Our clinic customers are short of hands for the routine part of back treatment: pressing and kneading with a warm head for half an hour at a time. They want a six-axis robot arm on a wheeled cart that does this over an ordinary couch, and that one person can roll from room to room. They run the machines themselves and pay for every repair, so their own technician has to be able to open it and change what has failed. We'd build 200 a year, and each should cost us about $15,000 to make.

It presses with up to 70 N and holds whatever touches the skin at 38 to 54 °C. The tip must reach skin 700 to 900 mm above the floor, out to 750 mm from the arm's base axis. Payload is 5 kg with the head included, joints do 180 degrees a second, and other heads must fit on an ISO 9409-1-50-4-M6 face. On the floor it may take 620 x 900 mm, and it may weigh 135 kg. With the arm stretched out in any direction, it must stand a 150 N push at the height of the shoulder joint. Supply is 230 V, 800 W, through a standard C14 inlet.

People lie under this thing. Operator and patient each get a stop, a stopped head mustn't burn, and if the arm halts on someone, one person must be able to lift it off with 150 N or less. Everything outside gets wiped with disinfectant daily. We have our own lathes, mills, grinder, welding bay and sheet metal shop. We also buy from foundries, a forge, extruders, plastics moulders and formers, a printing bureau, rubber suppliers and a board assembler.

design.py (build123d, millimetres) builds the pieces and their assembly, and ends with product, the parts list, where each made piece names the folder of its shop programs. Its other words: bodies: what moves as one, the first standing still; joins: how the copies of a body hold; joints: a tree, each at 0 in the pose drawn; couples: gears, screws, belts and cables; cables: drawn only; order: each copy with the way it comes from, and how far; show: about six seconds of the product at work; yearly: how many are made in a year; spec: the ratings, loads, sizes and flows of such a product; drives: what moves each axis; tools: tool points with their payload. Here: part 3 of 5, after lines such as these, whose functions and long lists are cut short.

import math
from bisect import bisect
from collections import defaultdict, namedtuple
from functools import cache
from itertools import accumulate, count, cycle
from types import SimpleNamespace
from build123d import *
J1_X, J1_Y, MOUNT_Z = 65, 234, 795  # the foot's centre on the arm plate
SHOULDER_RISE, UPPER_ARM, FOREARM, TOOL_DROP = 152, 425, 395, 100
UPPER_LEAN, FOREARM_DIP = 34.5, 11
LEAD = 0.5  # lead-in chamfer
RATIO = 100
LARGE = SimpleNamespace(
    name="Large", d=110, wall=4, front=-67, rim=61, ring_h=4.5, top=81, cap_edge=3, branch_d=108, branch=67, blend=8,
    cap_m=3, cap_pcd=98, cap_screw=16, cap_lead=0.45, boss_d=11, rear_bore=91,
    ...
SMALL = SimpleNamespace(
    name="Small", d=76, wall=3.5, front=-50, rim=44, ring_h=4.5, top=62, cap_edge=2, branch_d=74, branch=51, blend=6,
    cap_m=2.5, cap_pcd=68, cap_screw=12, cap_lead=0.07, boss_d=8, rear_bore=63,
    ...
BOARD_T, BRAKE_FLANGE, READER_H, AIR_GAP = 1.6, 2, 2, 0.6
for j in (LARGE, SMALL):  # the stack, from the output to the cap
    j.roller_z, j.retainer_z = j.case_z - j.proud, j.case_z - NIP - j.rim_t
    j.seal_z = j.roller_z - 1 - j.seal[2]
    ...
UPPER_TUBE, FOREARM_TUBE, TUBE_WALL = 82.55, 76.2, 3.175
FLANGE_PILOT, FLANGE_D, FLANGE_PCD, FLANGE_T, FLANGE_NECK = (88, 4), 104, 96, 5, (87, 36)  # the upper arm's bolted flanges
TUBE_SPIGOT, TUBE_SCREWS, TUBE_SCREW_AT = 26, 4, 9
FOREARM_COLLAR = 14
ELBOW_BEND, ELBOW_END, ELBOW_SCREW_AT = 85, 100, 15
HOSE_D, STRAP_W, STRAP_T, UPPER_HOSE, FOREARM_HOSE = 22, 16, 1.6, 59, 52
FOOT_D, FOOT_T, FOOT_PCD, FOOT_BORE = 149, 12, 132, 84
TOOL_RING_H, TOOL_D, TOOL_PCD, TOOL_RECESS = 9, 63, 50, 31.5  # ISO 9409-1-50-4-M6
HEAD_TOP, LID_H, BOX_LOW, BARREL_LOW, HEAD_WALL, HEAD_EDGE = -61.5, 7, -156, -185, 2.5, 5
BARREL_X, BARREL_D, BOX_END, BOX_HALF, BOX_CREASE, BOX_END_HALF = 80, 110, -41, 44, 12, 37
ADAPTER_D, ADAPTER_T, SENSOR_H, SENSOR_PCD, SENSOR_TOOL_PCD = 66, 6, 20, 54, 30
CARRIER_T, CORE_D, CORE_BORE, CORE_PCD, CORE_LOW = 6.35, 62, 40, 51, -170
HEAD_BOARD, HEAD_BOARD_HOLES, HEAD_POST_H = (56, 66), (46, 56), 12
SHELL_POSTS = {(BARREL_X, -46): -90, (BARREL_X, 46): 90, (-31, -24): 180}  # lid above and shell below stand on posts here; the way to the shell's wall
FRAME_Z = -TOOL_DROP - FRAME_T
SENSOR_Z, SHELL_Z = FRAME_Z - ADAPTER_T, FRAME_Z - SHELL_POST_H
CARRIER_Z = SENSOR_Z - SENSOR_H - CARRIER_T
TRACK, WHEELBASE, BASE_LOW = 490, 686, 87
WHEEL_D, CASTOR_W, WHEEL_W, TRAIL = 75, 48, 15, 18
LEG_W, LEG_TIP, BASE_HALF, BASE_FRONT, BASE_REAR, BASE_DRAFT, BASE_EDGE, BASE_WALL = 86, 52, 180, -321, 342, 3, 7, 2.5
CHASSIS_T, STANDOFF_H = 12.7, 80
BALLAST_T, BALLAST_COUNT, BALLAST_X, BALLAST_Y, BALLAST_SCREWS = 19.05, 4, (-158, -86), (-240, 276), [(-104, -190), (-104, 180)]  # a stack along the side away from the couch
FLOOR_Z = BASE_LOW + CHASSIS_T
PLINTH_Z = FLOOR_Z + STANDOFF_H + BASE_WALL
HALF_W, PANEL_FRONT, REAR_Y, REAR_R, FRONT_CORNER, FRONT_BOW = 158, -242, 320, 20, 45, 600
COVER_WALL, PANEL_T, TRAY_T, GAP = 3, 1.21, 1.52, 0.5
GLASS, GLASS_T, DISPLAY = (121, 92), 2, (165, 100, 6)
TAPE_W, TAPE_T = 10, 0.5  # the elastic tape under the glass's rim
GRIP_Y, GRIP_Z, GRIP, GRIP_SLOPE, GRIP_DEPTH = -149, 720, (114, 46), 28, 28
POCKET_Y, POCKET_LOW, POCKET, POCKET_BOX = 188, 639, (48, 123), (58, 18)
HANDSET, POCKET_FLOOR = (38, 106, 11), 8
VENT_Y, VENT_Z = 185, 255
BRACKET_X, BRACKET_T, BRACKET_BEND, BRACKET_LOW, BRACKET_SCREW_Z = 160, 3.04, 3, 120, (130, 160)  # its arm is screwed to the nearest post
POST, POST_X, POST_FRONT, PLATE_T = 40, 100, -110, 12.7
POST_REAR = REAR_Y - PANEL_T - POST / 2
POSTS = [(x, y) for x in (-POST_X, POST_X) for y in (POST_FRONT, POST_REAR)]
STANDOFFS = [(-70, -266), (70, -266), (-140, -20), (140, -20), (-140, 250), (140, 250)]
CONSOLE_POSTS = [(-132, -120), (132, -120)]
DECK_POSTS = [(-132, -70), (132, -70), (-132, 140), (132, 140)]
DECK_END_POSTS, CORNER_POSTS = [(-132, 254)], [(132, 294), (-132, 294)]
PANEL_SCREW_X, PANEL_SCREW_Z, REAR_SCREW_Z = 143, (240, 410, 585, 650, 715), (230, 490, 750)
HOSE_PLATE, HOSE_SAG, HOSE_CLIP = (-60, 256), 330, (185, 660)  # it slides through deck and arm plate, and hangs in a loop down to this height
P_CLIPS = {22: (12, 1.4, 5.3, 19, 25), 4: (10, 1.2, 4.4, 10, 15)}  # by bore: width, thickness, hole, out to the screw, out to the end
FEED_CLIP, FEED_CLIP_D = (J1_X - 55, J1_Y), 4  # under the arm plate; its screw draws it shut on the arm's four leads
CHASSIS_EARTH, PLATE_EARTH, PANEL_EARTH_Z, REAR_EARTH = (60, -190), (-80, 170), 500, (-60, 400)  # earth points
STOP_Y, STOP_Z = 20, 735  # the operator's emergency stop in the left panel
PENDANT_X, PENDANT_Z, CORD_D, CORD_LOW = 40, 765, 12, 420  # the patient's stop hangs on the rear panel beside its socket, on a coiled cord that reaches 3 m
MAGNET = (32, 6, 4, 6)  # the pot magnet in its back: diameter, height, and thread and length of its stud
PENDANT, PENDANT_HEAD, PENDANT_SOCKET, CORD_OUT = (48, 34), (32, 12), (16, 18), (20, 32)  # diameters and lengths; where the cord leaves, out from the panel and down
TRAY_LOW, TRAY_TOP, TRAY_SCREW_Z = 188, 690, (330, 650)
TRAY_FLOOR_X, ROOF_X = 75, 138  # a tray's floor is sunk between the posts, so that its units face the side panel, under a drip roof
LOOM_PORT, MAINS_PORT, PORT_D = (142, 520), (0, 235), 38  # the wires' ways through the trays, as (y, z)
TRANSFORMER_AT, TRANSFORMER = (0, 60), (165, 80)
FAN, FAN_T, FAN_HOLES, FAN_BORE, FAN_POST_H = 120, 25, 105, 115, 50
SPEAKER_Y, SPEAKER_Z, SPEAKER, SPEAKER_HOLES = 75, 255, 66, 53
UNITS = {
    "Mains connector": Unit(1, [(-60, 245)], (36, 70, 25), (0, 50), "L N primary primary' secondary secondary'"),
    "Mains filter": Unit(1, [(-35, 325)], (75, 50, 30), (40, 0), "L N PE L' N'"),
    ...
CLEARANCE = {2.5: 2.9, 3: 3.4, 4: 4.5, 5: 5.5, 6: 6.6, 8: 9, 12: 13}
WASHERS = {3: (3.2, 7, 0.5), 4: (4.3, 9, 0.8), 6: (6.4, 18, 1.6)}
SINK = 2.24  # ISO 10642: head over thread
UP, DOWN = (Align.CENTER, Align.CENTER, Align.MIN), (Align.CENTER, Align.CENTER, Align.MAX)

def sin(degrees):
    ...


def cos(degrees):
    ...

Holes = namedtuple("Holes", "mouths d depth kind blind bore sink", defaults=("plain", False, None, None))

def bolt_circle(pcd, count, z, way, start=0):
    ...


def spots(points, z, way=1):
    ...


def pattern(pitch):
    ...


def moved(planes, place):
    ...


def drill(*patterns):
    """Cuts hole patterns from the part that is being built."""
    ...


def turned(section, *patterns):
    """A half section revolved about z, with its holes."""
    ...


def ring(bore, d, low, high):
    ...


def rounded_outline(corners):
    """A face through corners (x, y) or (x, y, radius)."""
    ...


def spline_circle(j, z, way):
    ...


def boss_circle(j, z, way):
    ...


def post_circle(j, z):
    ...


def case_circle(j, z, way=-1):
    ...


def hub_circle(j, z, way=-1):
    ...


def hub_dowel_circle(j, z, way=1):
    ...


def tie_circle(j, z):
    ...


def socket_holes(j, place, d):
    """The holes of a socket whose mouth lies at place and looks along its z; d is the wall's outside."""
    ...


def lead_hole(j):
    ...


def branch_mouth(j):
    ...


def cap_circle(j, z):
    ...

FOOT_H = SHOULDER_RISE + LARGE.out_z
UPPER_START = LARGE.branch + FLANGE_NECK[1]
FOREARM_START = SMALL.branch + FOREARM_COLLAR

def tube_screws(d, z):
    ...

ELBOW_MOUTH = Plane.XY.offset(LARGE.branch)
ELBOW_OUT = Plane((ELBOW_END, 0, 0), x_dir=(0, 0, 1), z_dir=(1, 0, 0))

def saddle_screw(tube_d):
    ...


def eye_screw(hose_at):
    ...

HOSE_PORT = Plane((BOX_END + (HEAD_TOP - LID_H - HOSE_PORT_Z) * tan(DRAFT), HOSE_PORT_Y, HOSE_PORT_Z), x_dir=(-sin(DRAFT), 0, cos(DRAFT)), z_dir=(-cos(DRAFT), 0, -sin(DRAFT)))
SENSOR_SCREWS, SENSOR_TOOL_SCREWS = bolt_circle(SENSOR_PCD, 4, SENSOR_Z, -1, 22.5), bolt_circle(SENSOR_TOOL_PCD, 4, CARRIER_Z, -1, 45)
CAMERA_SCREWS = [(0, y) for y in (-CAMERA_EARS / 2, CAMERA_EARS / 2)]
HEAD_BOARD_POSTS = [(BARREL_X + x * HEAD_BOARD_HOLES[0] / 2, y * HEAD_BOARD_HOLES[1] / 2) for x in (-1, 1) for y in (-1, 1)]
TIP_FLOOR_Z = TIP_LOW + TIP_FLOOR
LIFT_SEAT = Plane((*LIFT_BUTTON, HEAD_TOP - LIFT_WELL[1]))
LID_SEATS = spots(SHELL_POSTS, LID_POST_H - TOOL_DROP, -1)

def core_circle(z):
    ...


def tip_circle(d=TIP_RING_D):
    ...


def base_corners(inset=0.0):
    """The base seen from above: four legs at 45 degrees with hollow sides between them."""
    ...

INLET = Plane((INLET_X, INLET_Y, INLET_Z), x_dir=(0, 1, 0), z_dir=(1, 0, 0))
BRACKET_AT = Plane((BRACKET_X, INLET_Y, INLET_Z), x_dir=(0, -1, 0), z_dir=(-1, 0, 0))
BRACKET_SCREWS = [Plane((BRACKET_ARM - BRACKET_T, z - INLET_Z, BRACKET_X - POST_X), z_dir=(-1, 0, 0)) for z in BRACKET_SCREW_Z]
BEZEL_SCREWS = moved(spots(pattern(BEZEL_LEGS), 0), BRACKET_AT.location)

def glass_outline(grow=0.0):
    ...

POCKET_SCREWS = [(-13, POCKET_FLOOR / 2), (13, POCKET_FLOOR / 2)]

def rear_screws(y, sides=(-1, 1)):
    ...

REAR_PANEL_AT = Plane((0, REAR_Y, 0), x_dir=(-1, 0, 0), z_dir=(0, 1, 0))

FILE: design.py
def make_grip():
    """A cup with a thin rim that clips into the panel."""
    length, width = GRIP[0] - 5, GRIP[1] - 5
    with BuildPart() as room:
        with BuildSketch(Plane.XY.offset(2)):
            SlotOverall(length - 3, width - 3)
        extrude(amount=-GRIP_DEPTH)
        fillet(room.faces().sort_by(Axis.Z)[0].edges(), 8)
    with BuildPart() as grip:
        with BuildSketch():
            SlotOverall(length, width)
        extrude(amount=-GRIP_DEPTH + 0.5)
        fillet(grip.faces().sort_by(Axis.Z)[0].edges(), 9.5)
        with BuildSketch():
            SlotOverall(*GRIP)
        extrude(amount=1.2)
        with BuildSketch(Plane.YZ):
            for side in (1, -1):  # barbs
                add(rounded_outline([(side * (width / 2 - 0.5), -PANEL_T - 0.05), (side * (width / 2 + 1), -PANEL_T - 0.05), (side * (width / 2 - 0.5), -PANEL_T - 6)]))
        extrude(amount=12, both=True)
        add(room.part, mode=Mode.SUBTRACT)
    return grip.part


def make_pocket():
    (w, h), (box_h, box_d) = POCKET, POCKET_BOX
    with BuildPart() as pocket:
        Box(w, box_h, box_d, align=(Align.CENTER, Align.MIN, Align.MIN))
        fillet(pocket.edges().filter_by(Axis.Y).group_by(Axis.Z)[-1], 5)
        with BuildSketch():
            with Locations((0, h - w / 2)):
                Circle(w / 2)
            Rectangle(w, h - w / 2, align=(Align.CENTER, Align.MIN))
        extrude(amount=COVER_WALL)
        with Locations((0, POCKET_FLOOR, COVER_WALL)):
            Box(HANDSET[0] + 1.5, box_h, HANDSET[2] + 1, align=(Align.CENTER, Align.MIN, Align.MIN), mode=Mode.SUBTRACT)
            Box(20, box_h, box_d, align=(Align.CENTER, Align.MIN, Align.MIN), mode=Mode.SUBTRACT)
        drill(Holes(spots(POCKET_SCREWS, 0, -1), 2.3, 10, blind=True))
    return pocket.part


# ================================================================ frame of the cart
CASTORS = [(x * TRACK / 2, y * WHEELBASE / 2) for x in (-1, 1) for y in (-1, 1)]
SLOT, SLOT_LIP, SLOT_DEEP, POST_TAP = 8.2, 4.5, 12.2, 24  # slot 8 of the 40 series
POST_H = MOUNT_Z - PLATE_T - FLOOR_Z

FEED_CLIP_SCREW = (FEED_CLIP[0], FEED_CLIP[1] + P_CLIPS[FEED_CLIP_D][3])
FOOT_AT = Plane((J1_X, J1_Y, MOUNT_Z), x_dir=(-1, 0, 0), z_dir=(0, 0, 1))


def chassis_outline():
    return rounded_outline(base_corners(BASE_WALL + 2.5))


def chassis_holes():
    return (Holes(spots(POSTS, 0, -1), CLEARANCE[8], CHASSIS_T, sink=SINK * 8), Holes(spots(CASTORS, 0, -1), 12, CHASSIS_T, "tapped"),
            *[Holes(spots(places, 0, -1), m, CHASSIS_T, "tapped") for m, places in ((4, [CHASSIS_EARTH]), (6, STANDOFFS), (8, [TRANSFORMER_AT, *BALLAST_SCREWS]))])


def ballast_outline():
    """Notched for the front post."""
    (outer, inner), (front, rear), notch = BALLAST_X, BALLAST_Y, POST / 2 + 2
    return rounded_outline([(outer, front, 12), (inner, front, 5), (inner, POST_FRONT - notch, 5), (-POST_X - notch, POST_FRONT - notch, 4), (-POST_X - notch, POST_FRONT + notch, 4),
                            (inner, POST_FRONT + notch, 5), (inner, rear, 5), (outer, rear, 5)])


def ballast_holes():
    """For its two screws, and for the two standoffs that it drops over."""
    return Holes(spots(BALLAST_SCREWS, BALLAST_T), CLEARANCE[8], BALLAST_T), Holes(spots([at for at in STANDOFFS if at[0] < BALLAST_X[1]], BALLAST_T), CLEARANCE[12], BALLAST_T)


def arm_plate_outline():
    with BuildSketch() as outline:
        add(rounded_outline([(-142, POST_FRONT - 22, 8), (142, POST_FRONT - 22, 8), (142, REAR_Y - 2, 16), (-142, REAR_Y - 2, 16)]))
        with Locations((0, 20)):
            RectangleRounded(180, 220, 25, mode=Mode.SUBTRACT)
        with Locations((J1_X, J1_Y)):
            Circle(30, mode=Mode.SUBTRACT)
        with Locations(HOSE_PLATE):
            Circle(25, mode=Mode.SUBTRACT)
    return outline.sketch


def arm_plate_holes():
    at = Pos(J1_X, J1_Y, 0)
    return (Holes(spots(POSTS, PLATE_T), CLEARANCE[8], PLATE_T, sink=SINK * 8), Holes(moved(bolt_circle(FOOT_PCD, 4, PLATE_T, 1, 45), at), 8, PLATE_T, "tapped"),
            Holes(moved(bolt_circle(FOOT_PCD, 2, PLATE_T, 1, 90), at), 6, PLATE_T, "reamed"), Holes(spots(CONSOLE_POSTS + DECK_POSTS + DECK_END_POSTS + CORNER_POSTS, PLATE_T), CLEARANCE[4], PLATE_T),
            Holes(spots([PLATE_EARTH, FEED_CLIP_SCREW], PLATE_T), 4, PLATE_T, "tapped"))


def drilled_plate(outline, thickness, holes):
    with BuildPart() as plate:
        extrude(outline, amount=thickness)
        drill(*holes)
    return plate.part


def make_chassis():
    return drilled_plate(chassis_outline(), CHASSIS_T, chassis_holes())


def make_ballast_plate():
    return drilled_plate(ballast_outline(), BALLAST_T, ballast_holes())


def make_arm_plate():
    return drilled_plate(arm_plate_outline(), PLATE_T, arm_plate_holes())


def post_section():
    half = POST / 2
    groove = [(SLOT / 2, half + 1), (SLOT / 2, half - SLOT_LIP), (10.5, half - SLOT_LIP), (10.5, half - 7), (5.3, half - SLOT_DEEP)]
    with BuildSketch() as section:
        RectangleRounded(POST, POST, 3)
        with PolarLocations(0, 4):
            add(rounded_outline(groove + [(-x, y) for x, y in groove[::-1]]), mode=Mode.SUBTRACT)
        Circle(3.4, mode=Mode.SUBTRACT)
    return section.sketch


def post_holes():
    return Holes(spots([(0, 0)], 0, -1) + spots([(0, 0)], POST_H), 8, POST_TAP, "tapped")


def make_post():
    with BuildPart() as post:
        extrude(post_section(), amount=POST_H)
        drill(post_holes())
    return post.part


TRAY_BEND, TRAY_FLANGE, ROOF_RISE = 2, 36, 3
TRAY_MID, TRAY_HALF = (POST_FRONT + POST_REAR) / 2, (POST_REAR - POST_FRONT - POST) / 2 - 2  # to the outside of its two webs
TRAY_DEPTH, TRAY_FLAT = POST_X + POST / 2 - TRAY_FLOOR_X, TRAY_HALF - TRAY_T - TRAY_BEND
FAN_SCREWS = [(VENT_Y + y, VENT_Z + z) for y, z in pattern((FAN_HOLES, FAN_HOLES))]
SPEAKER_SCREWS = [(SPEAKER_Y + y, SPEAKER_Z + z) for y, z in pattern((SPEAKER_HOLES, SPEAKER_HOLES))]
EARTH_STUDS, HOSE_CLIP_SCREW = {1: (235, 480), -1: (235, 230)}, (HOSE_CLIP[0] - P_CLIPS[HOSE_D][3], HOSE_CLIP[1])
TRAYS, TRAY_PORTS = {1: "Power tray", -1: "Control tray"}, {1: [LOOM_PORT, MAINS_PORT], -1: [LOOM_PORT]}


def tray_place(side):
    """The face of a tray's floor that carries the units; its z looks out of the cabinet."""
    return Plane((side * TRAY_FLOOR_X, TRAY_MID, 0), x_dir=(0, side, 0), z_dir=(side, 0, 0))


def on_tray(side, places):
    """Places (y, z) in a tray's own frame."""
    return [(side * (y - TRAY_MID), z) for y, z in places]


def unit_screws(unit):
    return [(y + dy, z + dz) for y, z in unit.places for dy, dz in pattern(unit.holes)]


def tray_screws(side):
    return spots(on_tray(side, [(y, z) for y in (POST_FRONT, POST_REAR) for z in TRAY_SCREW_Z]), TRAY_DEPTH + TRAY_T)


def tray_cutouts(side):
    holes = [(CLEARANCE[unit.m], unit_screws(unit)) for unit in UNITS.values() if unit.side == side] + [(PORT_D, TRAY_PORTS[side]), (CLEARANCE[4], [EARTH_STUDS[side]])]
    if side > 0:
        holes += [(CLEARANCE[4], FAN_SCREWS), (CLEARANCE[3], SPEAKER_SCREWS), (CLEARANCE[5], [HOSE_CLIP_SCREW]), (SPEAKER - 8, [(SPEAKER_Y, SPEAKER_Z)])]
    with BuildSketch() as cutouts:
        for d, places in holes:
            with Locations(*on_tray(side, places)):
                Circle(d / 2)
    return cutouts.sketch


def make_tray(side):
    """A hat section whose flanges lie on the posts; the floor's top edge is bent out as a roof."""
    t, r, web, top, edge, roof = TRAY_T, TRAY_BEND, TRAY_HALF, TRAY_DEPTH, TRAY_TOP + ROOF_RISE + TRAY_BEND + TRAY_T, ROOF_X - TRAY_FLOOR_X
    half = [(web, -t, r + t), (web, top, r), (web + TRAY_FLANGE, top), (web + TRAY_FLANGE, top + t), (web - t, top + t, r + t), (web - t, 0, r)]
    with BuildPart() as tray:
        with BuildSketch(Plane.XZ.offset(-TRAY_TOP)):
            add(rounded_outline(half + [(-x, *rest) for x, *rest in half[::-1]]))
        extrude(amount=TRAY_TOP - TRAY_LOW)
        with BuildSketch(Plane.YZ):
            add(rounded_outline([(TRAY_TOP, -t), (edge, -t, r + t), (edge, roof), (edge - t, roof), (edge - t, 0, r), (TRAY_TOP, 0)]))
        extrude(amount=TRAY_FLAT - 1, both=True)
        extrude(tray_cutouts(side), amount=-t, mode=Mode.SUBTRACT)
        drill(Holes(tray_screws(side), CLEARANCE[6], t))
    return tray.part


# ================================================================ bought parts of the cart
AXLE_Z = WHEEL_D / 2 - BASE_LOW
AXLE = Plane((TRAIL, 0, AXLE_Z), x_dir=(1, 0, 0), z_dir=(0, 1, 0))


def make_castor_stem():
    with BuildPart() as stem:
        add(turned([(0, -30), (5, -30), (5, 0), (6, 0), (6, 12, 1), (0, 12)]))
        with BuildSketch():
            RegularPolygon(9.5, 6, major_radius=False)
        extrude(amount=-3)
    return stem.part


def make_castor_fork():
    web = CASTOR_W - 2 * WHEEL_W - 1
    with BuildPart() as fork:
        add(turned([(0, -36), (20, -36), (20, -0.5, 1), (12, -0.5), (12, -3.2), (0, -3.2)]))
        with Locations(AXLE):
            Cylinder(WHEEL_D / 2 - 3, web)
        pedal = rounded_outline([(TRAIL, -14), (TRAIL + 43, -12), (TRAIL + 43, -16), (TRAIL + 26, -28), (TRAIL, -28)])
        extrude(Plane.XZ.location * pedal, amount=web / 2 + 3, both=True)
        with Locations(AXLE.offset(web / 2), AXLE.reverse().offset(web / 2)):
            Cylinder(WHEEL_D / 2 + 1, WHEEL_W + 5, align=UP, mode=Mode.SUBTRACT)
        with Locations(AXLE):
            Cylinder(4.1, CASTOR_W, mode=Mode.SUBTRACT)
        Cylinder(5.1, 30.2, align=DOWN, mode=Mode.SUBTRACT)
    return fork.part


def make_castor_wheels():
    r, inner, outer = WHEEL_D / 2, CASTOR_W / 2 - WHEEL_W, CASTOR_W / 2
    with BuildPart() as wheel:
        add(turned([(0, 0), (4, 0), (4, inner), (r, inner), (r, outer - 1), (r - 8, outer), (r - 9, outer - 1), (r - 12, outer - 1), (r - 14, outer), (0, outer)]))
        fillet([e for e in wheel.edges().filter_by(GeomType.CIRCLE) if e.radius > r - 0.1], 4)
    with BuildPart() as wheels:
        with Locations(AXLE, AXLE.reverse()):
            add(wheel.part)
    return wheels.part


def make_slot_nut():
    side = [(6.75, 0), (6.75, -4), (4.35, -6.4)]
    with BuildPart() as nut:
        extrude(Plane.YZ.offset(-8).location * rounded_outline([(3.9, 1.2), (3.9, 0), *side, *[(-y, z) for y, z in side[::-1]], (-3.9, 0), (-3.9, 1.2)]), amount=22)
        with Locations((11.6, 0, -5.95)):  # its sprung ball
            Sphere(1.75)
        Hole(2.5)
    return nut.part


def terminal_pitch(unit):
    return min(9.5, unit.size[1] / len(unit.terminals.split()))


def terminal(unit, name):
    """The top of a cased unit's terminal screw."""
    names = unit.terminals.split()
    return Vector(unit.size[0] / 2 - 8, (names.index(name) - (len(names) - 1) / 2) * terminal_pitch(unit), unit.size[2] - 8)


def make_unit(name):
    """A vented case with a row of screw terminals at one end and threads in its base; the earth bar is the row alone."""
    unit = UNITS[name]
    length, width, height = unit.size
    with BuildPart() as case:
        Box(length, width, height, align=UP)
        with Locations((length / 2, 0, height)):
            Box(32, width, 20, mode=Mode.SUBTRACT)
        with Locations(*[terminal(unit, name) for name in unit.terminals.split()]):
            Cylinder(terminal_pitch(unit) / 3, 2, align=DOWN)
        if length > 50:
            with Locations((-8, 0, height)):
                with GridLocations(10, 0, int(length / 10) - 4, 1):
                    Box(4, width - 16, 2, mode=Mode.SUBTRACT)
        drill(Holes(spots(pattern(unit.holes), 0, -1), unit.m, unit.depth + 1))
    return case.part


LUG_T, LUG_REACH = 0.8, 16


def make_earth_lug():
    """A ring terminal with a serrated eye."""
    with BuildPart() as lug:
        with BuildSketch():
            Circle(4.5)
            Rectangle(LUG_REACH, 5, align=(Align.MIN, Align.CENTER))
            Circle(2.15, mode=Mode.SUBTRACT)
        extrude(amount=LUG_T)
        with Locations((LUG_REACH, 0, 0)):  # its crimp barrel
            Box(8, 5, 5, align=(Align.MAX, Align.CENTER, Align.MIN))
    return lug.part


def make_transformer():
    r, height = TRANSFORMER[0] / 2, TRANSFORMER[1]
    with BuildPart() as toroid:
        Cylinder(r, height, align=UP)
        fillet(toroid.edges().filter_by(GeomType.CIRCLE), 14)
        drill(Holes(spots([(0, 0)], height), CLEARANCE[8], height, bore=(44, 12)))
    return toroid.part


def make_fan():
    """Frame, struts and impeller; the air leaves toward -z."""
    with BuildPart() as fan:
        with BuildSketch():
            RectangleRounded(FAN, FAN, 6)
            Circle(FAN_BORE / 2, mode=Mode.SUBTRACT)
            with GridLocations(FAN_HOLES, FAN_HOLES, 2, 2):
                Circle(2.15, mode=Mode.SUBTRACT)
        extrude(amount=FAN_T)
        Cylinder(21, FAN_T - 1, align=UP)
        for turn in (0, 90):
            Box(FAN_BORE + 1, 4, 3, rotation=(0, 0, turn), align=UP)
        with Locations((0, 0, FAN_T / 2 + 1.5)):
            with PolarLocations(37, 7):
                Box(36, 26, 1.5, rotation=(38, 0, 0))
    return fan.part


SPEAKER_DEPTH = 35


def make_speaker():
    r = SPEAKER / 2 - 4
    with BuildPart() as speaker:
        with BuildSketch():
            RectangleRounded(SPEAKER, SPEAKER, 6)
            Circle(r - 1, mode=Mode.SUBTRACT)
            with GridLocations(SPEAKER_HOLES, SPEAKER_HOLES, 2, 2):
                Circle(1.8, mode=Mode.SUBTRACT)
        extrude(amount=2)
        add(turned([(r - 2, 1), (r + 1, 1), (18, 21), (22.5, 21), (22.5, SPEAKER_DEPTH, 1), (0, SPEAKER_DEPTH), (0, 9), (8, 12)]))
    return speaker.part


INLET_DEPTH, INLET_TAG, ROCKER_Y, ROCKER_TILT = 24, 8, 14, 9
INLET_TAGS, SWITCH_IN, SWITCH_OUT = [(-7, -15.5), (7, -15.5), (0, -11.5)], [(-4, 10.5), (4, 10.5)], [(-4, 17.5), (4, 17.5)]  # live, neutral and earth


def make_inlet():
    """IEC 60320 C14 inlet with its fuse drawer and switch."""
    with BuildPart() as inlet:
        with BuildSketch():
            RectangleRounded(31, 51.5, 2)
            with Locations((-20, 0), (20, 0)):
                Circle(5)
            make_hull()
        extrude(amount=3)
        Box(27.1, 47.1, INLET_DEPTH, align=DOWN)
        extrude(Pos(0, -13.5, 3) * rounded_outline([(-12.3, -8.3), (12.3, -8.3), (12.3, 3.3), (7.3, 8.3), (-7.3, 8.3), (-12.3, 3.3)]), amount=-16.5, mode=Mode.SUBTRACT)
        with Locations((-7, -15.5, -14), (7, -15.5, -14), (0, -11.5, -14)):
            Box(2, 4, 15.5, align=UP)
        with Locations(*[(x, y, -INLET_DEPTH) for x, y in INLET_TAGS + SWITCH_IN + SWITCH_OUT]):
            Box(0.8, 4.8, INLET_TAG, align=DOWN)
        with Locations((0, 0.3, 3)):
            Box(23, 7, 0.8, align=UP)
        with Locations((0, ROCKER_Y, 3)):
            Box(19.2, 13, 18, mode=Mode.SUBTRACT)
        drill(Holes(spots([(-20, 0), (20, 0)], 3), 3.4, 3))
    return inlet.part


def make_rocker():
    with BuildPart() as rocker:
        with BuildSketch(Plane.XZ):
            add(rounded_outline([(-8.8, 3.2), (0, 1.8), (8.8, 3.2), (8.2, -3), (-8.2, -3)]))
        extrude(amount=6.3, both=True)
    return rocker.part


def make_button():
    with BuildPart() as button:
        add(turned([(0, -30), (8.5, -30), (8.5, -16), (9.5, -16), (9.5, 0), (11, 0), (11, 2, 0.8), (7.8, 2), (7.8, 1), (7.2, 1), (7.2, 2.3), (0, 2.3)]))
        with Locations((-4.75, 0, -30), (4.75, 0, -30)):
            Box(0.5, 2.8, 7, align=DOWN)
    return button.part


# The emergency stop, to its data sheet
STOP_D, STOP_COLLAR, STOP_COLLAR_H, STOP_HEAD, STOP_HEAD_H, STOP_RISE, STOP_TRAVEL = 22, 29.5, 11, 40, 19, 39, 5
STOP_PANEL, STOP_NUT, STOP_NUT_H, STOP_BODY, STOP_DEEP, STOP_BLOCK_W, STOP_BLOCK_L, STOP_SCREW = 2, 29, 6, 13, 47, 10, 38, 5.5


def make_stop_body():
    with BuildPart() as body:
        Cylinder(STOP_COLLAR / 2, STOP_COLLAR_H, align=UP)
        fillet(body.edges().group_by(Axis.Z)[-1], 1.2)
        Cylinder(STOP_D / 2, STOP_BODY, rotation=(180, 0, 0), align=UP)
        with Locations((0, 0, STOP_COLLAR_H)):
            Cylinder(0.41 * STOP_D + 0.15, 2 * STOP_TRAVEL + 2, mode=Mode.SUBTRACT)  # the head's stem slides here
    return body.part


def make_stop_head():
    with BuildPart() as head:
        with Locations((0, 0, STOP_RISE - STOP_HEAD_H / 2)):
            Cylinder(STOP_HEAD / 2, STOP_HEAD_H)
        fillet(head.edges().group_by(Axis.Z)[-1], 0.5 * STOP_HEAD_H)
        fillet(head.edges().group_by(Axis.Z)[0], 1.5)
        with Locations((0, 0, STOP_COLLAR_H - 0.8)):
            Cylinder(0.41 * STOP_D, STOP_RISE - STOP_COLLAR_H - 2, align=UP)
        with BuildSketch(Plane.XY.offset(STOP_RISE)):  # arrows that show the way to turn
            for a in (0, 120, 240):
                SlotArc(CenterArc((0, 0), 0.19 * STOP_HEAD, a, 60), 0.035 * STOP_HEAD)
                with Locations(Location((0.19 * STOP_HEAD * cos(a), 0.19 * STOP_HEAD * sin(a), 0), (0, 0, a + 30))):
                    RegularPolygon(0.07 * STOP_HEAD, 3)
        extrude(amount=-0.7, mode=Mode.SUBTRACT)
    return head.part


def make_stop_nut():
    with BuildPart() as nut:
        with Locations((0, 0, -STOP_PANEL - STOP_NUT_H / 2)):
            Cylinder(STOP_NUT / 2, STOP_NUT_H)
            with PolarLocations(STOP_NUT / 2, 12):
                Cylinder(0.05 * STOP_NUT, STOP_NUT_H, mode=Mode.SUBTRACT)
            Cylinder(STOP_D / 2, STOP_NUT_H, mode=Mode.SUBTRACT)
    return nut.part


def make_stop_contacts():
    """The two contact blocks, which clip onto the body from behind."""
    with BuildPart() as contacts:
        with Locations((0, 0, -STOP_BODY - 3)):
            Box(STOP_COLLAR, STOP_COLLAR, 6)
        fillet(contacts.edges().filter_by(Axis.Z), 2)
        with Locations((0, 0, (-STOP_BODY - 6 - STOP_DEEP) / 2)):
            with GridLocations(STOP_BLOCK_W, 0, 2, 1):
                Box(STOP_BLOCK_W - 0.3, STOP_BLOCK_L, STOP_DEEP - STOP_BODY - 6)
        with GridLocations(STOP_BLOCK_W, STOP_BLOCK_L, 2, 2):
            with Locations((0, 0, 8 - STOP_DEEP)):
                Box(4.5, 12, 4.5, mode=Mode.SUBTRACT)  # the wire goes in at the block's end
        with GridLocations(STOP_BLOCK_W, STOP_BLOCK_L - 10, 2, 2):
            with Locations((0, 0, -STOP_DEEP)):
                Cylinder(STOP_SCREW / 2 + 0.5, 6, mode=Mode.SUBTRACT)
            with Locations((0, 0, 2.2 - STOP_DEEP)):
                Cylinder(STOP_SCREW / 2, 2.4)  # terminal screw, sunk
            with Locations((0, 0, 1 - STOP_DEEP)):
                Box(STOP_SCREW, 1, 1.6, mode=Mode.SUBTRACT)
    return contacts.part


def make_pendant_case():
    """It lies in the hand; between treatments a magnet in its back holds it to the rear panel."""
    d, length = PENDANT
    with BuildPart() as case:
        Cylinder(d / 2, length, align=UP)
        fillet(case.edges().filter_by(GeomType.CIRCLE), 4)
        with Locations(Plane((0, 0, CORD_OUT[0]), z_dir=(0, -1, 0))):  # the cord's gland
            Cylinder(CORD_D / 2 + 1.5, CORD_OUT[1], align=UP)
        split(bisect_by=Plane.XY.offset(0.5))
        drill(Holes(spots([(0, 0)], length), PENDANT_HEAD[0] / 2 + 0.3, STOP_TRAVEL + 3), Holes(spots([(0, 0)], 0, -1), MAGNET[2], MAGNET[1] + MAGNET[3] + 3, bore=(MAGNET[0] + 0.4, MAGNET[1])))
    return case.part


def make_pot_magnet():
    d, height, m, stud = MAGNET
    return turned([(0, 0), (d / 2, 0), (d / 2, height, 1), (m / 2, height), (m / 2, height + stud, 0.3), (0, height + stud)])


def make_pendant_head():
    (d, height), top = PENDANT_HEAD, PENDANT[1] + STOP_TRAVEL
    with BuildPart() as head:
        add(turned([(0, PENDANT[1] - 3), (d / 4, PENDANT[1] - 3), (d / 4, top), (d / 2, top), (d / 2, top + height), (0, top + height)]))
        fillet(head.edges().sort_by(Axis.Z)[-1], height / 2)
    return head.part


def make_pendant_socket():
    """IEC 61076-2-101, M12, four poles."""
    r, length = PENDANT_SOCKET[0] / 2, PENDANT_SOCKET[1]
    return turned([(0, -length), (r - 2, -length), (r - 2, -10), (r, -10), (r, 0), (r + 2, 0), (r + 2, 4, 0.8), (6, 4), (6, -5), (0, -5)])


def make_pendant_plug():
    with BuildPart() as plug:
        add(turned([(0, -4), (6, -4, LEAD), (6, 4), (8, 4), (8, CORD_OUT[0] + 9, 1.5), (0, CORD_OUT[0] + 9)]))
        with Locations(Plane((0, 0, CORD_OUT[0]), z_dir=(0, -1, 0))):
            Cylinder(CORD_D / 2 + 1, CORD_OUT[1], align=UP)
    return plug.part


def make_port_grommet():
    r = PORT_D / 2
    return turned([(r - 3, -TRAY_T - 2, 1), (r + 3, -TRAY_T - 2, 1), (r + 3, -TRAY_T), (r, -TRAY_T), (r, 0), (r + 3, 0), (r + 3, 2, 1), (r - 3, 2, 1)])


def make_glass():
    with BuildPart() as glass:
        extrude(glass_outline(), amount=-GLASS_T)
    return glass.part


def make_glass_tape():
    """It gives in shear when the console grows more than the glass."""
    with BuildPart() as tape:
        with BuildSketch():
            add(glass_outline())
            add(glass_outline(-TAPE_W), mode=Mode.SUBTRACT)
        extrude(amount=-TAPE_T)
    return tape.part


def make_display():
    with BuildPart() as display:
        Box(*DISPLAY, align=DOWN)
        with Locations((0, 0, -DISPLAY[2])):  # its driver board and socket
            Box(90, 50, 5, align=DOWN)
    return display.part


def make_handset():
    w, h, t = HANDSET
    with BuildPart() as handset:
        extrude(rounded_outline([(-w / 2, 0, 6), (w / 2, 0, 6), (w / 2, h, w / 2 - 1), (-w / 2, h, w / 2 - 1)]), amount=t)
        fillet(handset.faces().sort_by(Axis.Z)[-1].edges(), 2)
        with Locations((0, h - w / 2 - 2, t)):  # ring key and middle key
            add(ring(25, 28, -1, 0), mode=Mode.SUBTRACT)
            Hole(6, 1.5)
        with Locations((0, 60, t), (0, 42, t), (0, 22, t)):
            Hole(4.5, 0.8)
    return handset.part


# ================================================================ where each copy stands, on which body, and in which order it goes in
PLACES, BODIES, JOINS, JOINTS, COUPLES, DRIVES, FASTENERS = defaultdict(list), defaultdict(list, cart=[]), [], [], [], [], {}
SCREW_KINDS = {"Socket": "ISO4762", "Countersunk": "ISO10642", "Button": "ISO7380", "Tapping": "TAPPING"}
X, Y, Z = Vector(1, 0, 0), Vector(0, 1, 0), Vector(0, 0, 1)


def xyz(vector):
    return [round(v, 4) for v in Vector(vector)]


def within(frame, plane):
    return Plane(frame.location * plane.location)


def level(x=0.0, y=0.0, z=0.0):
    return Plane((x, y, z), x_dir=X, z_dir=Z)


def put(piece, place=Plane.XY, body="cart"):
    """Places a copy and returns its name."""
    PLACES[piece].append(place.location)
    BODIES[body].append(copy := f"{piece}-{len(PLACES[piece])}")
    return copy


def step(copies, way=None, travel=40, then=()):
    """then: further straight moves on its way out."""
    way_in = {"path": [xyz(Vector(way) * travel), *map(xyz, then)]} if then else {"from": xyz(way), "travel": travel} if way else {}
    return {"put": copies if isinstance(copies, list) else [copies]} | way_in


def group(name, steps, way, travel, then=()):
    return [{"group": name, "steps": steps}, step(f"@{name}", way, travel, then)]


def stretched(copy):
    return {"put": [copy], "in_place": "opened"}


def screws(kind, m, length, seats, frame=Plane.XY, body="cart", deep=0, then=()):
    """The steps that put a screw on each seat, one step for each direction; deep: how far the seat lies inside."""
    size = f"{'M' * (kind != 'Tapping')}{m}x{length}"
    FASTENERS[piece := f"{kind} screw {size}"] = f"{SCREW_KINDS[kind]} {size}"
    ways = defaultdict(list)
    for seat in moved(seats, frame.location):
        ways[tuple(xyz(seat.z_dir))].append(put(piece, seat, body))
    return [step(copies, way, length + deep + 2, then) for way, copies in ways.items()]


def on_seats(piece, name, seats, frame=Plane.XY):
    """The step that puts a nut or washer on each of these parallel seats."""
    FASTENERS[piece], seats = name, moved(seats, frame.location)
    return step([put(piece, seat) for seat in seats], seats[0].z_dir, 12)


def lock_nuts(m, seats, frame=Plane.XY):
    return on_seats(f"Lock nut M{m}", f"ISO10511 M{m}", seats, frame)


def dowel(d, length, place, body, holder):
    FASTENERS[piece := f"Dowel {d}x{length}"] = f"ISO2338 {d}x{length}"
    JOINS.append([copy := put(piece, place, body), holder, "press"])
    return copy


def cover_post_steps(piece, m, seats, holders, frame=Plane.XY, body="cart"):
    """An insert in each boss of a cover, and a hexagon post screwed into it."""
    FASTENERS[insert := f"Insert M{m}x{2 * m}"] = f"INSERT M{m}x{2 * m}"
    inserts, posts = ([put(name, seat, body) for seat in moved(seats, frame.location)] for name in (insert, piece))
    JOINS.extend([copy, holder, "press"] for copy, holder in zip(inserts, cycle(holders)))  # melted in with a hot tip
    return [step(inserts, -Z, 20), step(posts, -Z, 20)]


def plug_dowel(j, socket, body, holder):
    return step(dowel(j.dowel, 2 * j.dowel + 2, within(socket, level(0, j.dowel_r, -j.socket - j.dowel - 1)), body, holder), -socket.z_dir, 10)


def socket_screws(j, socket, body):
    """The radial screws of a plug-in joint, and the band over them."""
    return [*screws("Countersunk", j.m, j.radial_screw, socket_holes(j, Pos(), j.band_d)[0].mouths, socket, body), stretched(put(f"{j.name} band", socket, body))]


UPPER_WAY, FOREARM_WAY = Vector(0, sin(UPPER_LEAN), cos(UPPER_LEAN)), Vector(0, -cos(FOREARM_DIP), -sin(FOREARM_DIP))
J1 = Plane((J1_X, J1_Y, MOUNT_Z + SHOULDER_RISE), x_dir=-X, z_dir=Z)
J2 = Plane(J1.origin - X * LARGE.offset, x_dir=UPPER_WAY, z_dir=-X)
J3 = Plane(J2.origin + UPPER_WAY * UPPER_ARM, x_dir=-UPPER_WAY, z_dir=-X)
ELBOW = Plane(J3.origin + X * LARGE.offset, x_dir=FOREARM_WAY, z_dir=-X)
J4 = Plane(ELBOW.origin + FOREARM_WAY * FOREARM, x_dir=-FOREARM_WAY, z_dir=X)
J5 = Plane(J4.origin - X * SMALL.offset, x_dir=X, z_dir=Y)
J6 = Plane(J5.origin - Y * SMALL.offset, x_dir=Y, z_dir=Z)
HEAD = level(*J6.origin)
FOOT_SOCKET = FOOT_AT.offset(FOOT_H)


def mouth(j, frame):
    return within(frame, branch_mouth(j))


# size, frame, the socket that its output plugs into, the bodies of housing and output, the axis and range of its move, housing
Joint = namedtuple("Joint", "j frame socket case output axis range housing")
ARM = {
    "base": Joint(LARGE, J1, FOOT_SOCKET, "turret", "cart", Z, (-175, 175), "Base housing"),
    "shoulder": Joint(LARGE, J2, mouth(LARGE, J1), "upper arm", "turret", X, (UPPER_LEAN - 175, UPPER_LEAN + 175), "Upper arm housing"),
    "elbow": Joint(LARGE, J3, within(ELBOW, ELBOW_MOUTH), "upper arm", "forearm", X, (-250 - UPPER_LEAN - FOREARM_DIP, 70 - UPPER_LEAN - FOREARM_DIP), "Upper arm housing"),
    "wrist 1": Joint(SMALL, J4, mouth(SMALL, J5), "forearm", "inner wrist", X, (-175 + FOREARM_DIP, 175 + FOREARM_DIP), "Wrist housing"),
    "wrist 2": Joint(SMALL, J5, mouth(SMALL, J6), "inner wrist", "outer wrist", Y, (-85, 265), "Wrist housing"),
    "wrist 3": Joint(SMALL, J6, HEAD.offset(SMALL.out_z), "outer wrist", "head", Z, (-175, 175), "Wrist housing"),
}
TORQUE = {"Large": (67, 150), "Small": (7.8, 28)}  # rated and peak, N m


def joint_steps(name):
    """A joint module, built on the bench as far as its drive board."""
    j, frame, socket, case, output, axis, span, housing = ARM[name]
    turning, out, up, down = f"{name} rotor", socket.offset(-j.out_z), frame.z_dir, -frame.z_dir

    def part(piece, body=case, z=0.0):
        return put(f"{j.name} {piece}", (out if body == output else frame).offset(z), body)

    flexspline, wave, stator, rotor = part("flexspline", output), part("wave generator", turning), part("stator"), part("rotor", turning)
    shaft, output_shaft, motor_case, retainer, seal = part("rotor shaft", turning), part("output shaft", output), part("motor case"), part("retainer"), part("shaft seal")
    bearings = [[part("bearing inner ring", turning, z), part("bearing outer ring", case, z)] for z in (j.bearing_z, j.rear_bearing_z)]
    disc, motor_track, output_track = part("brake disc", turning), part("motor encoder ring", turning), part("output encoder ring", output)
    board, reader, front_flange = part("drive board", z=j.board_z), part("encoder reader"), part("front flange")
    sleeve = put(f"{j.name} lead sleeve", lead := within(frame, lead_hole(j)), case)
    liner, v_ring, bush = part("liner", output), part("V-ring seal", output), part("steady bush", turning)
    grommet = put("Elbow grommet", frame.offset(j.board_z), case) if name == "elbow" else part("grommet", z=j.board_z)
    flange = put("Tool flange", out, output) if output == "head" else part("output flange", output)
    # Seal and bush are oversize as sold, and V-ring, sleeve and liner grip by their own spring: all stand as pressed
    # The screws of flexspline, hub and circular spline open into the grease room: they go in with sealing threadlocker, on the thread and under the head.
    # The encoder rings lie on their shoulders with a medium-strength retaining compound, which lets go when it is warmed for service.
    JOINS.extend([[stator, motor_case, "glue"], [rotor, shaft, "glue"], [wave, shaft, "press"], [bush, shaft, "press"], [motor_track, shaft, "glue"], [output_track, output_shaft, "glue"],
                  [seal, retainer, "press"], [reader, board, "solder"], *[[inner, shaft, "press"] for inner, _ in bearings],
                  [bearings[0][1], front_flange, "glue"], [sleeve, motor_case, "press"], [liner, output_shaft, "press"], [v_ring, output_shaft, "press"]])
    case_moves = name in ("base", "shoulder")
    JOINTS.append({"name": name, "type": "hinge", "on": output if case_moves else case, "moves": case if case_moves else output, "at": xyz(frame.origin), "axis": xyz(axis), "range": list(span)})
    JOINTS.append({"name": turning, "type": "hinge", "on": case, "moves": turning, "at": xyz(frame.origin), "axis": xyz(axis)})
    COUPLES.append({"follows": turning, "drive": name, "ratio": RATIO if case_moves else -RATIO, "between": [wave, flexspline], "unit": True})
    DRIVES.append({"joint": name, "by": [stator, rotor], "rated": TORQUE[j.name][0], "peak": TORQUE[j.name][1], "speed": 180, "brake": True})

    gear = [step(part("gear case")), step([part("roller outer ring"), part("roller inner ring", output)], down, 20), step(part("hub", output), up, 50),
            step(part("shaft O-ring", output), up, 40), step(part("friction shim", output), up, 40), step(flexspline, up, 40),
            step(output_shaft, up, 45), *screws("Socket", j.m, j.boss_screw, boss_circle(j, j.boss_z + j.boss[1] + j.clamp_t, 1), out, output, j.cup), step(v_ring, up, 100),
            step(part("circular spline"), up, 100), stretched(part("spline O-ring")), stretched(part("bearing O-ring"))]
    rotor_unit = [step(shaft), step(bush, up, 15), step(rotor, up, 70), step(bearings[0], down, 30), step(bearings[1], up, 35), step(front_flange, down, 35), step(wave, down, 20)]
    dowels = [dowel(j.hub_dowel, 2 * j.hub_dowel + 2, seat, output, flange) for seat in moved(hub_dowel_circle(j, j.roller_z + 1 - j.hub_dowel), out.location)]
    posts = [put(f"{j.name} board post", seat, case) for seat in moved(post_circle(j, j.brake_z + BRAKE_FLANGE), frame.location)]
    return [
        step(put(housing, frame, case)),
        *group(f"{name} gear", gear, down, 140),
        *group(f"{name} seal", [step(retainer), step(seal, up, 10)], down, 15),
        *screws("Socket", j.m, j.case_screw, case_circle(j, j.retainer_z), frame, case), step(part("hub O-ring", output), down, 20),
        *group(f"{name} flange", [step(flange), step(dowels, up, 10)] + ([] if output == "head" else [plug_dowel(j, socket, output, flange)]), down, 20),
        *screws("Socket", j.hub_m, j.hub_screw, hub_circle(j, j.out_z - j.flange_web), out, output),
        step(liner, down, j.track_top - j.out_z + j.socket), *group(f"{name} rotor unit", rotor_unit, up, 100),
        *screws("Socket", j.m, j.spline_screw, spline_circle(j, j.motor_z - j.m - 0.5, 1), frame, case, j.track_top - j.spline_top),
        step(part("wave washer", z=j.preload_z), up, 30),
        *group(f"{name} stator unit", [step(motor_case), step(sleeve, lead.z_dir, 12), step([stator, part("windings")], down, 40)], up, 80),
        *screws("Socket", j.tie_m, j.tie_screw, tie_circle(j, j.brake_z), frame, case, j.post_h),
        step([part("brake"), disc], up, 30), step(posts, up, 25), step(motor_track, up, 15), step(output_track, up, 10),
        *group(f"{name} board", [step(board), step(reader, down, 5), stretched(grommet)], up, 10),
        *screws("Socket", j.post_m, 6, post_circle(j, j.board_z + BOARD_T), frame, case),
    ]


def cap_steps(name):
    j, frame, _, case, *_ = ARM[name]
    return [step(put(f"{j.name} cap ring", frame.offset(j.rim), case), frame.z_dir, 20), step(put(f"{j.name} cap", frame, case), frame.z_dir, 25),
            *screws("Socket", j.cap_m, j.cap_screw, cap_circle(j, j.cap_z + 1), frame, case, j.top - j.cap_z)]


def flange_steps(frame):
    at = mouth(LARGE, frame)
    return [step(put("Tube flange", at, "upper arm"), at.z_dir, 10),
            *screws("Socket", 4, 12, bolt_circle(FLANGE_PCD, LARGE.bolts, FLANGE_T, 1, 180 / LARGE.bolts), at, "upper arm")]


def tube_screw_steps(d, at, body):
    return screws("Countersunk", 4, 8, tube_screws(d - 0.6, 0), at, body)


SADDLE_AT = TUBE_SCREW_AT + STRAP_W / 2 + 5  # the outer saddle of each tube leaves that end's screws free
UPPER_SADDLES = [Plane(J2.origin + UPPER_WAY * s, x_dir=UPPER_WAY.cross(X), z_dir=UPPER_WAY) for s in (UPPER_START + TUBE_SCREW_AT, UPPER_ARM - UPPER_START - SADDLE_AT)]
FOREARM_SADDLES = [Plane(ELBOW.origin + FOREARM_WAY * s, x_dir=FOREARM_WAY.cross(X), z_dir=FOREARM_WAY) for s in (ELBOW_END + ELBOW_SCREW_AT, FOREARM - FOREARM_START - SADDLE_AT)]


def saddle_steps(piece, tube, places, way, body):
    """Both saddles slide on from the tube's open end."""
    saddles = [put(piece, at, body) for at in places]
    JOINS.extend([saddle, tube, "clamp"] for saddle in saddles)
    return [step(saddle, way, (places[1].origin - at.origin).length + 25) for saddle, at in zip(saddles, places)]

def arm_steps():
    foot, wrist_socket = put("Foot", FOOT_AT), mouth(SMALL, J4)
    upper_tube, forearm_tube = put("Upper arm tube", mouth(LARGE, J2).offset(FLANGE_NECK[1]), "upper arm"), put("Forearm tube", wrist_socket.offset(FOREARM_COLLAR), "forearm")
    forearm_flange = put("Forearm flange", wrist_socket, "forearm")
    collars = [put("Collar", mouth(LARGE, frame), "upper arm") for frame in (J2, J3)]
    JOINS.extend([collar, f"Tube flange-{n}", "press"] for n, collar in enumerate(collars, 1))  # stretched on
    JOINS.extend([end, tube, "glue"] for tube, ends in ((upper_tube, ("Tube flange-1", "Tube flange-2")), (forearm_tube, ("Elbow-1", forearm_flange))) for end in ends)  # epoxy; the screws lock it
    return [
        step([dowel(6, 20, at, "cart", "Arm plate-1") for at in moved(bolt_circle(FOOT_PCD, 2, -10, 1, 90), FOOT_AT.location)], Z, 15),
        step(foot, Z, 15), *screws("Socket", 8, 20, bolt_circle(FOOT_PCD, 4, FOOT_T, 1, 45), FOOT_AT),
        *group("base joint", joint_steps("base"), Z, 25),
        *screws("Countersunk", LARGE.m, 12, socket_holes(LARGE, Pos(), LARGE.branch_d)[0].mouths, FOOT_SOCKET),
        *group("shoulder joint", joint_steps("shoulder") + flange_steps(J2), -X, 25), *socket_screws(LARGE, ARM["shoulder"].socket, "turret"),
        step(upper_tube, UPPER_WAY, 30), *tube_screw_steps(UPPER_TUBE, within(mouth(LARGE, J2), level(z=FLANGE_NECK[1] + TUBE_SCREW_AT)), "upper arm"),
        *saddle_steps("Upper arm saddle", upper_tube, UPPER_SADDLES, UPPER_WAY, "upper arm"),
        *group("elbow joint", joint_steps("elbow") + flange_steps(J3), UPPER_WAY, 30),
        *tube_screw_steps(UPPER_TUBE, mouth(LARGE, J3).offset(FLANGE_NECK[1] + TUBE_SCREW_AT), "upper arm"),
        *map(stretched, collars),
        step(put("Elbow", ELBOW, "forearm"), X, 25), *socket_screws(LARGE, ARM["elbow"].socket, "forearm"),
        step(forearm_tube, FOREARM_WAY, 30), *tube_screw_steps(FOREARM_TUBE, within(ELBOW, ELBOW_OUT).offset(ELBOW_SCREW_AT), "forearm"),
        *saddle_steps("Forearm saddle", forearm_tube, FOREARM_SADDLES, FOREARM_WAY, "forearm"),
        *group("forearm end", [step(forearm_flange), plug_dowel(SMALL, wrist_socket, "forearm", forearm_flange)], FOREARM_WAY, 30),
        *tube_screw_steps(FOREARM_TUBE, wrist_socket.offset(FOREARM_COLLAR + TUBE_SCREW_AT), "forearm"),
        *group("wrist 1 joint", joint_steps("wrist 1"), FOREARM_WAY, 20), *socket_screws(SMALL, wrist_socket, "forearm"),
        *group("wrist 2 joint", joint_steps("wrist 2"), -X, 20), *socket_screws(SMALL, ARM["wrist 1"].socket, "inner wrist"),
        *group("wrist 3 joint", joint_steps("wrist 3"), -Y, 20), *socket_screws(SMALL, ARM["wrist 2"].socket, "outer wrist"),
        *[s for name in ARM for s in cap_steps(name)],
        *[s for d, hose_at, places, body in ((UPPER_TUBE, UPPER_HOSE, UPPER_SADDLES, "upper arm"), (FOREARM_TUBE, FOREARM_HOSE, FOREARM_SADDLES, "forearm")) for at in places
          for s in screws("Tapping", 2.9, 13, [saddle_screw(d)], at, body) + screws("Tapping", 2.9, 13, [eye_screw(hose_at)], at, body)],
    ]


BARREL = within(HEAD, level(BARREL_X))
HEAD_BOARD_Z = CARRIER_Z + CARRIER_T + HEAD_POST_H
THERMISTORS = [(0, 12), (-12, 0), (0, -12)]


def head_steps():
    def on_head(piece, place=HEAD):
        return put(piece, place, "head")

    floor, port, carrier_top = BARREL.offset(TIP_FLOOR_Z), within(HEAD, HOSE_PORT), CARRIER_Z + CARRIER_T
    tip, lift = on_head("Tip", BARREL), within(HEAD, LIFT_SEAT)
    bonded = [on_head("Heater", floor), on_head("Thermal cut-out", floor), *[on_head("Thermistor", within(floor, Plane((x, y, 0), x_dir=(x, y, 0), z_dir=Z))) for x, y in THERMISTORS]]
    JOINS.extend([copy, tip, "glue"] for copy in bonded)  # heat-conducting epoxy
    core = [step(tip), step(bonded, Z, 50), step(on_head("Insulator", BARREL), Z, 15), *screws("Button", 3, 8, tip_circle(), BARREL, "head"),
            step(on_head("Head core", BARREL), Z, 10), step(on_head("Carrier"), Z, 10), *screws("Socket", 4, 50, core_circle(carrier_top), BARREL, "head"),
            step([on_head("Head board post", at) for at in moved(spots(HEAD_BOARD_POSTS, carrier_top), HEAD.location)], Z, 10),
            step(on_head("Head board", BARREL.offset(HEAD_BOARD_Z)), Z, 10), *screws("Socket", 3, 6, spots(HEAD_BOARD_POSTS, HEAD_BOARD_Z + BOARD_T), HEAD, "head")]
    shell = [step(on_head("Head shell")), step(on_head("Hose elbow", port), port.z_dir, 10), step(on_head("Hose elbow nut", port.offset(-HEAD_WALL - 3)), -port.z_dir, 6)]
    frame = [step(lid := on_head("Head lid")), step(on_head("Lift button", lift), Z, 35), step(on_head("Panel nut M16", lift.offset(-HEAD_WALL - 3)), -Z, 30),
             *cover_post_steps("Lid post", 3, LID_SEATS, [lid], HEAD, "head"), step(on_head("Head frame", HEAD.offset(FRAME_Z)), -Z, 10),
             step([on_head("Shell post", at) for at in moved(spots(SHELL_POSTS, FRAME_Z, -1), HEAD.location)], -Z, 10)]
    return [
        step(dowel(6, 14, within(HEAD, level(TOOL_PCD / 2, 0, -TOOL_DROP - 8)), "head", "Tool flange-1"), -Z, 10), *group("lid", frame, -Z, 75),
        step(on_head("Tool adapter"), -Z, 50), *screws("Countersunk", 6, 20, bolt_circle(TOOL_PCD, 4, SENSOR_Z, -1, 45), HEAD, "head"),
        step(on_head("Force sensor"), -Z, 40), *screws("Socket", 4, 16, [seat.offset(SENSOR_H - 10) for seat in SENSOR_SCREWS], HEAD, "head", 10),
        *group("heated core", core, -Z, 40), *screws("Countersunk", 4, 12, SENSOR_TOOL_SCREWS, HEAD, "head"),
        step(on_head("Camera", HEAD.offset(CARRIER_Z)), -Z, 10), *screws("Socket", 3, 8, spots(CAMERA_SCREWS, CARRIER_Z - 2.5, -1), HEAD, "head"),
        *group("shell", shell, -Z, 160), *screws("Socket", 3, 8, spots(SHELL_POSTS, SHELL_Z - 3, -1), HEAD, "head", SHELL_Z - BARREL_LOW),
    ]


def castor_steps():
    steps = []
    for n, (x, y) in enumerate(CASTORS, 1):
        at, swivel, wheel = Plane((x, y, BASE_LOW), x_dir=-Y, z_dir=Z), f"castor {n}", f"wheel {n}"
        stem, fork, wheels = put("Castor stem", at), put("Castor fork", at, swivel), put("Castor wheels", at, wheel)
        JOINTS.append({"name": swivel, "type": "hinge", "on": "cart", "moves": swivel, "at": xyz(at.origin), "axis": xyz(Z), "holds_by": [fork, stem]})
        JOINTS.append({"name": wheel, "type": "hinge", "on": swivel, "moves": wheel, "at": xyz(within(at, AXLE).origin), "axis": xyz(X), "holds_by": [wheels, fork]})
        steps.append(step([stem, fork, wheels], -Z, 15))
    return steps


def slot_nuts(seats, depth):
    """Nuts in the posts' slots, for screws whose seats lie depth outside the post."""
    return step([put("Slot nut", Plane(seat.offset(-depth - SLOT_LIP).origin, x_dir=Z, z_dir=seat.z_dir)) for seat in seats], Z, POST_H)


def tray_front(side, places, rise=0.0):
    """Seats at these places (y, z) on the units' side of a tray's floor."""
    return [within(tray_place(side), level(*at, rise)) for at in on_tray(side, places)]


def tray_back(side, places, rise=0.0):
    return [Plane(seat.origin, x_dir=-seat.x_dir, z_dir=-seat.z_dir) for seat in tray_front(side, places, -TRAY_T - rise)]


def unit_place(name, copy=0):
    return tray_front(UNITS[name].side, UNITS[name].places)[copy]


def unit_screw_steps(unit):
    """Washers keep the screws of the two supplies short of their live parts."""
    seats, washer = tray_back(unit.side, unit_screws(unit)), WASHERS[unit.m][2] * (unit.depth < 6)
    washers = [on_seats(f"Washer M{unit.m}", f"ISO7089 M{unit.m}", seats)] if washer else []
    return washers + screws("Button", unit.m, 2 * unit.m - 2, [seat.offset(washer) for seat in seats])


(FAN_AT,), (SPEAKER_AT, HOSE_CLIP_AT) = tray_front(1, [(VENT_Y, VENT_Z)], FAN_POST_H), tray_back(1, [(SPEAKER_Y, SPEAKER_Z), HOSE_CLIP])
FEED_CLIP_AT = Plane((*FEED_CLIP, MOUNT_Z - PLATE_T), x_dir=Y, z_dir=-Z)
# Each earth lug lies on bare metal, with its barrel along x.
EARTH_LUGS = {**{name: Plane((side * TRAY_FLOOR_X, *EARTH_STUDS[side]), x_dir=-Z, z_dir=X * side) for side, name in TRAYS.items()}, "Chassis": level(*CHASSIS_EARTH, FLOOR_Z),
              "Arm plate": Plane((*PLATE_EARTH, MOUNT_Z - PLATE_T), x_dir=X, z_dir=-Z), "Rear panel": Plane((REAR_EARTH[0], REAR_Y, REAR_EARTH[1]), x_dir=X, z_dir=-Y)}
EARTH_LUGS |= {name: Plane((side * PANEL_SCREW_X, PANEL_FRONT + PANEL_T, PANEL_EARTH_Z), x_dir=X * -side, z_dir=Y) for side, name in ((1, "Right panel"), (-1, "Left panel"))}


def earth_steps(name):
    """A lug under a screw in a plate, or under a nut on a stud that is clinched into a panel."""
    at = EARTH_LUGS[name]
    lug = step(put("Earth lug", at), at.z_dir, 12)
    if not name.endswith("panel"):
        return [lug, *screws("Button", 4, 10, [at.offset(LUG_T)])]
    FASTENERS["Stud M4x10"] = "STUD M4x10"
    JOINS.append([stud := put("Stud M4x10", at.offset(-PANEL_T)), f"{name}-1", "press"])
    return [step(stud, -at.z_dir, 12), lug, lock_nuts(4, [at.offset(LUG_T)])]


def tray_steps(side):
    """A tray is fitted out and wired on the bench; its terminals, fuses and plugs face the open side."""
    at, names, stud = tray_place(side), [name for name, unit in UNITS.items() if unit.side == side], [EARTH_STUDS[side]]
    steps = [step(put(TRAYS[side], at)), *[stretched(put("Port grommet", seat)) for seat in tray_front(side, TRAY_PORTS[side])],
             *screws("Button", 4, 10, tray_back(side, stud)), step(put("Earth lug", EARTH_LUGS[TRAYS[side]]), at.z_dir, 12), lock_nuts(4, tray_front(side, stud, LUG_T))]
    if side > 0:
        steps += [step(put("Loudspeaker", SPEAKER_AT), -at.z_dir, 10), *screws("Button", 3, 10, tray_front(1, SPEAKER_SCREWS)), lock_nuts(3, tray_back(1, SPEAKER_SCREWS, 2)),
                  step(put("Hose clip", HOSE_CLIP_AT), -at.z_dir, 10), *screws("Button", 5, 12, tray_back(1, [HOSE_CLIP_SCREW], 2 * P_CLIPS[HOSE_D][1])), lock_nuts(5, tray_front(1, [HOSE_CLIP_SCREW])),
                  step([put("Fan post", seat) for seat in tray_front(1, FAN_SCREWS)], at.z_dir, 12), lock_nuts(4, tray_back(1, FAN_SCREWS)),
                  step(put("Fan", FAN_AT.offset(FAN_T).reverse()), at.z_dir, 10), *screws("Socket", 4, 30, tray_front(1, FAN_SCREWS, FAN_POST_H + FAN_T))]
    steps += [step([put(name, unit_place(name, k)) for name in names for k in range(len(UNITS[name].places))], at.z_dir, 70), *[s for name in names for s in unit_screw_steps(UNITS[name])]]
    return [*group(TRAYS[side].lower(), steps, at.z_dir, 90), *screws("Button", 5, 12, tray_screws(side), at)]


def standoff_steps(sleeve, places, top, length, then=()):
    """A sleeve, a wide washer and a screw on each of these standoffs."""
    return [step([put(sleeve, level(x, y, FLOOR_Z + STANDOFF_H)) for x, y in places], Z, 12), step([put("Wide washer", level(x, y, top)) for x, y in places], Z, 12),
            *screws("Button", 6, length, spots(places, top + WASHERS[6][2]), then=then)]


def frame_steps():
    pivot = within(INLET, Plane((0, ROCKER_Y, 2), x_dir=(cos(ROCKER_TILT), 0, sin(ROCKER_TILT)), z_dir=(-sin(ROCKER_TILT), 0, cos(ROCKER_TILT))))
    inlet, rocker = put("Mains inlet", INLET), put("Mains rocker", pivot, "rocker")
    JOINTS.append({"name": "mains switch", "type": "hinge", "on": "cart", "moves": "rocker", "at": xyz(pivot.origin), "axis": xyz(pivot.y_dir), "range": [0, 2 * ROCKER_TILT], "holds_by": [rocker, inlet]})
    base = [step(put("Base cover")), step(put("Inlet bezel"), X, 30), step(put("Inlet bracket", BRACKET_AT), -X, 20), *screws("Tapping", 3.5, 13, [seat.offset(BRACKET_T) for seat in BEZEL_SCREWS]),
            step([inlet, rocker], X, 40), *screws("Tapping", 2.9, 13, spots([(-20, 0), (20, 0)], 3), INLET)]
    plate = [step(put("Arm plate", level(z=MOUNT_Z - PLATE_T))), *earth_steps("Arm plate"), step(put("Feed clip", FEED_CLIP_AT), -Z, 10),
             *screws("Button", 4, 10, spots([FEED_CLIP_SCREW], MOUNT_Z - PLATE_T - 2 * P_CLIPS[FEED_CLIP_D][1], -1))]
    return [
        step(put("Chassis", level(z=BASE_LOW))), step([put("Post", level(x, y, FLOOR_Z)) for x, y in POSTS], Z, 10), *screws("Countersunk", 8, 35, spots(POSTS, BASE_LOW, -1)), *castor_steps(),
        step([put("Base standoff", level(x, y, FLOOR_Z)) for x, y in STANDOFFS], Z, 15), *earth_steps("Chassis"),
        *[step(put("Ballast plate", level(z=FLOOR_Z + k * BALLAST_T)), Z, STANDOFF_H + 5, [X * -80]) for k in range(BALLAST_COUNT)],
        *screws("Socket", 8, 90, spots(BALLAST_SCREWS, FLOOR_Z + BALLAST_COUNT * BALLAST_T)),
        step(put("Transformer", level(*TRANSFORMER_AT, FLOOR_Z)), Z, 90), *screws("Socket", 8, 80, spots([TRANSFORMER_AT], FLOOR_Z + TRANSFORMER[1] - 12)),
        slot_nuts(moved(BRACKET_SCREWS, BRACKET_AT.location), BRACKET_T),
        *group("base", base, Z, 720), *standoff_steps("Short sleeve", STANDOFFS[2:], PLINTH_Z, 12), *screws("Button", 5, 14, BRACKET_SCREWS, BRACKET_AT),
        *[slot_nuts(moved(tray_screws(side), tray_place(side).location), TRAY_T) for side in TRAYS], slot_nuts(rear_screws(REAR_Y), PANEL_T),
        *group("arm plate", plate, Z, 20), *screws("Countersunk", 8, 35, spots(POSTS, MOUNT_Z)),
    ]


STOP_AT = Plane((-HALF_W, STOP_Y, STOP_Z), x_dir=Z, z_dir=-X)
PENDANT_AT, PENDANT_SOCKET_AT = (within(REAR_PANEL_AT, level(x, PENDANT_Z, PANEL_T)) for x in (-PENDANT_X, PENDANT_X))


def stop_steps():
    body, head = put("Stop body", STOP_AT), put("Stop head", STOP_AT, "stop head")
    JOINTS.append({"name": "emergency stop", "type": "slide", "on": "cart", "moves": "stop head", "at": xyz(STOP_AT.offset(STOP_RISE).origin), "axis": xyz(-STOP_AT.z_dir), "range": [0, STOP_TRAVEL],
                   "holds_by": [head, body]})
    return [step([body, head], -X, 30), step(put("Stop nut", STOP_AT.offset(STOP_PANEL - PANEL_T)), X, 30), step(put("Stop contacts", STOP_AT), X, 10)]


def pendant_steps():
    case, head = put("Patient stop case", PENDANT_AT), put("Patient stop head", PENDANT_AT, "patient stop head")
    JOINS.append([magnet := put("Pot magnet", PENDANT_AT), "Rear panel-1", "magnet"])
    JOINTS.append({"name": "patient stop", "type": "slide", "on": "cart", "moves": "patient stop head", "at": xyz(PENDANT_AT.offset(PENDANT[1]).origin), "axis": xyz(-Y), "range": [0, STOP_TRAVEL],
                   "holds_by": [head, case]})
    return [*group("patient stop", [step([case, head]), step(magnet, -Y, 15)], Y, 20), step(put("Patient stop plug", PENDANT_SOCKET_AT), Y, 20)]
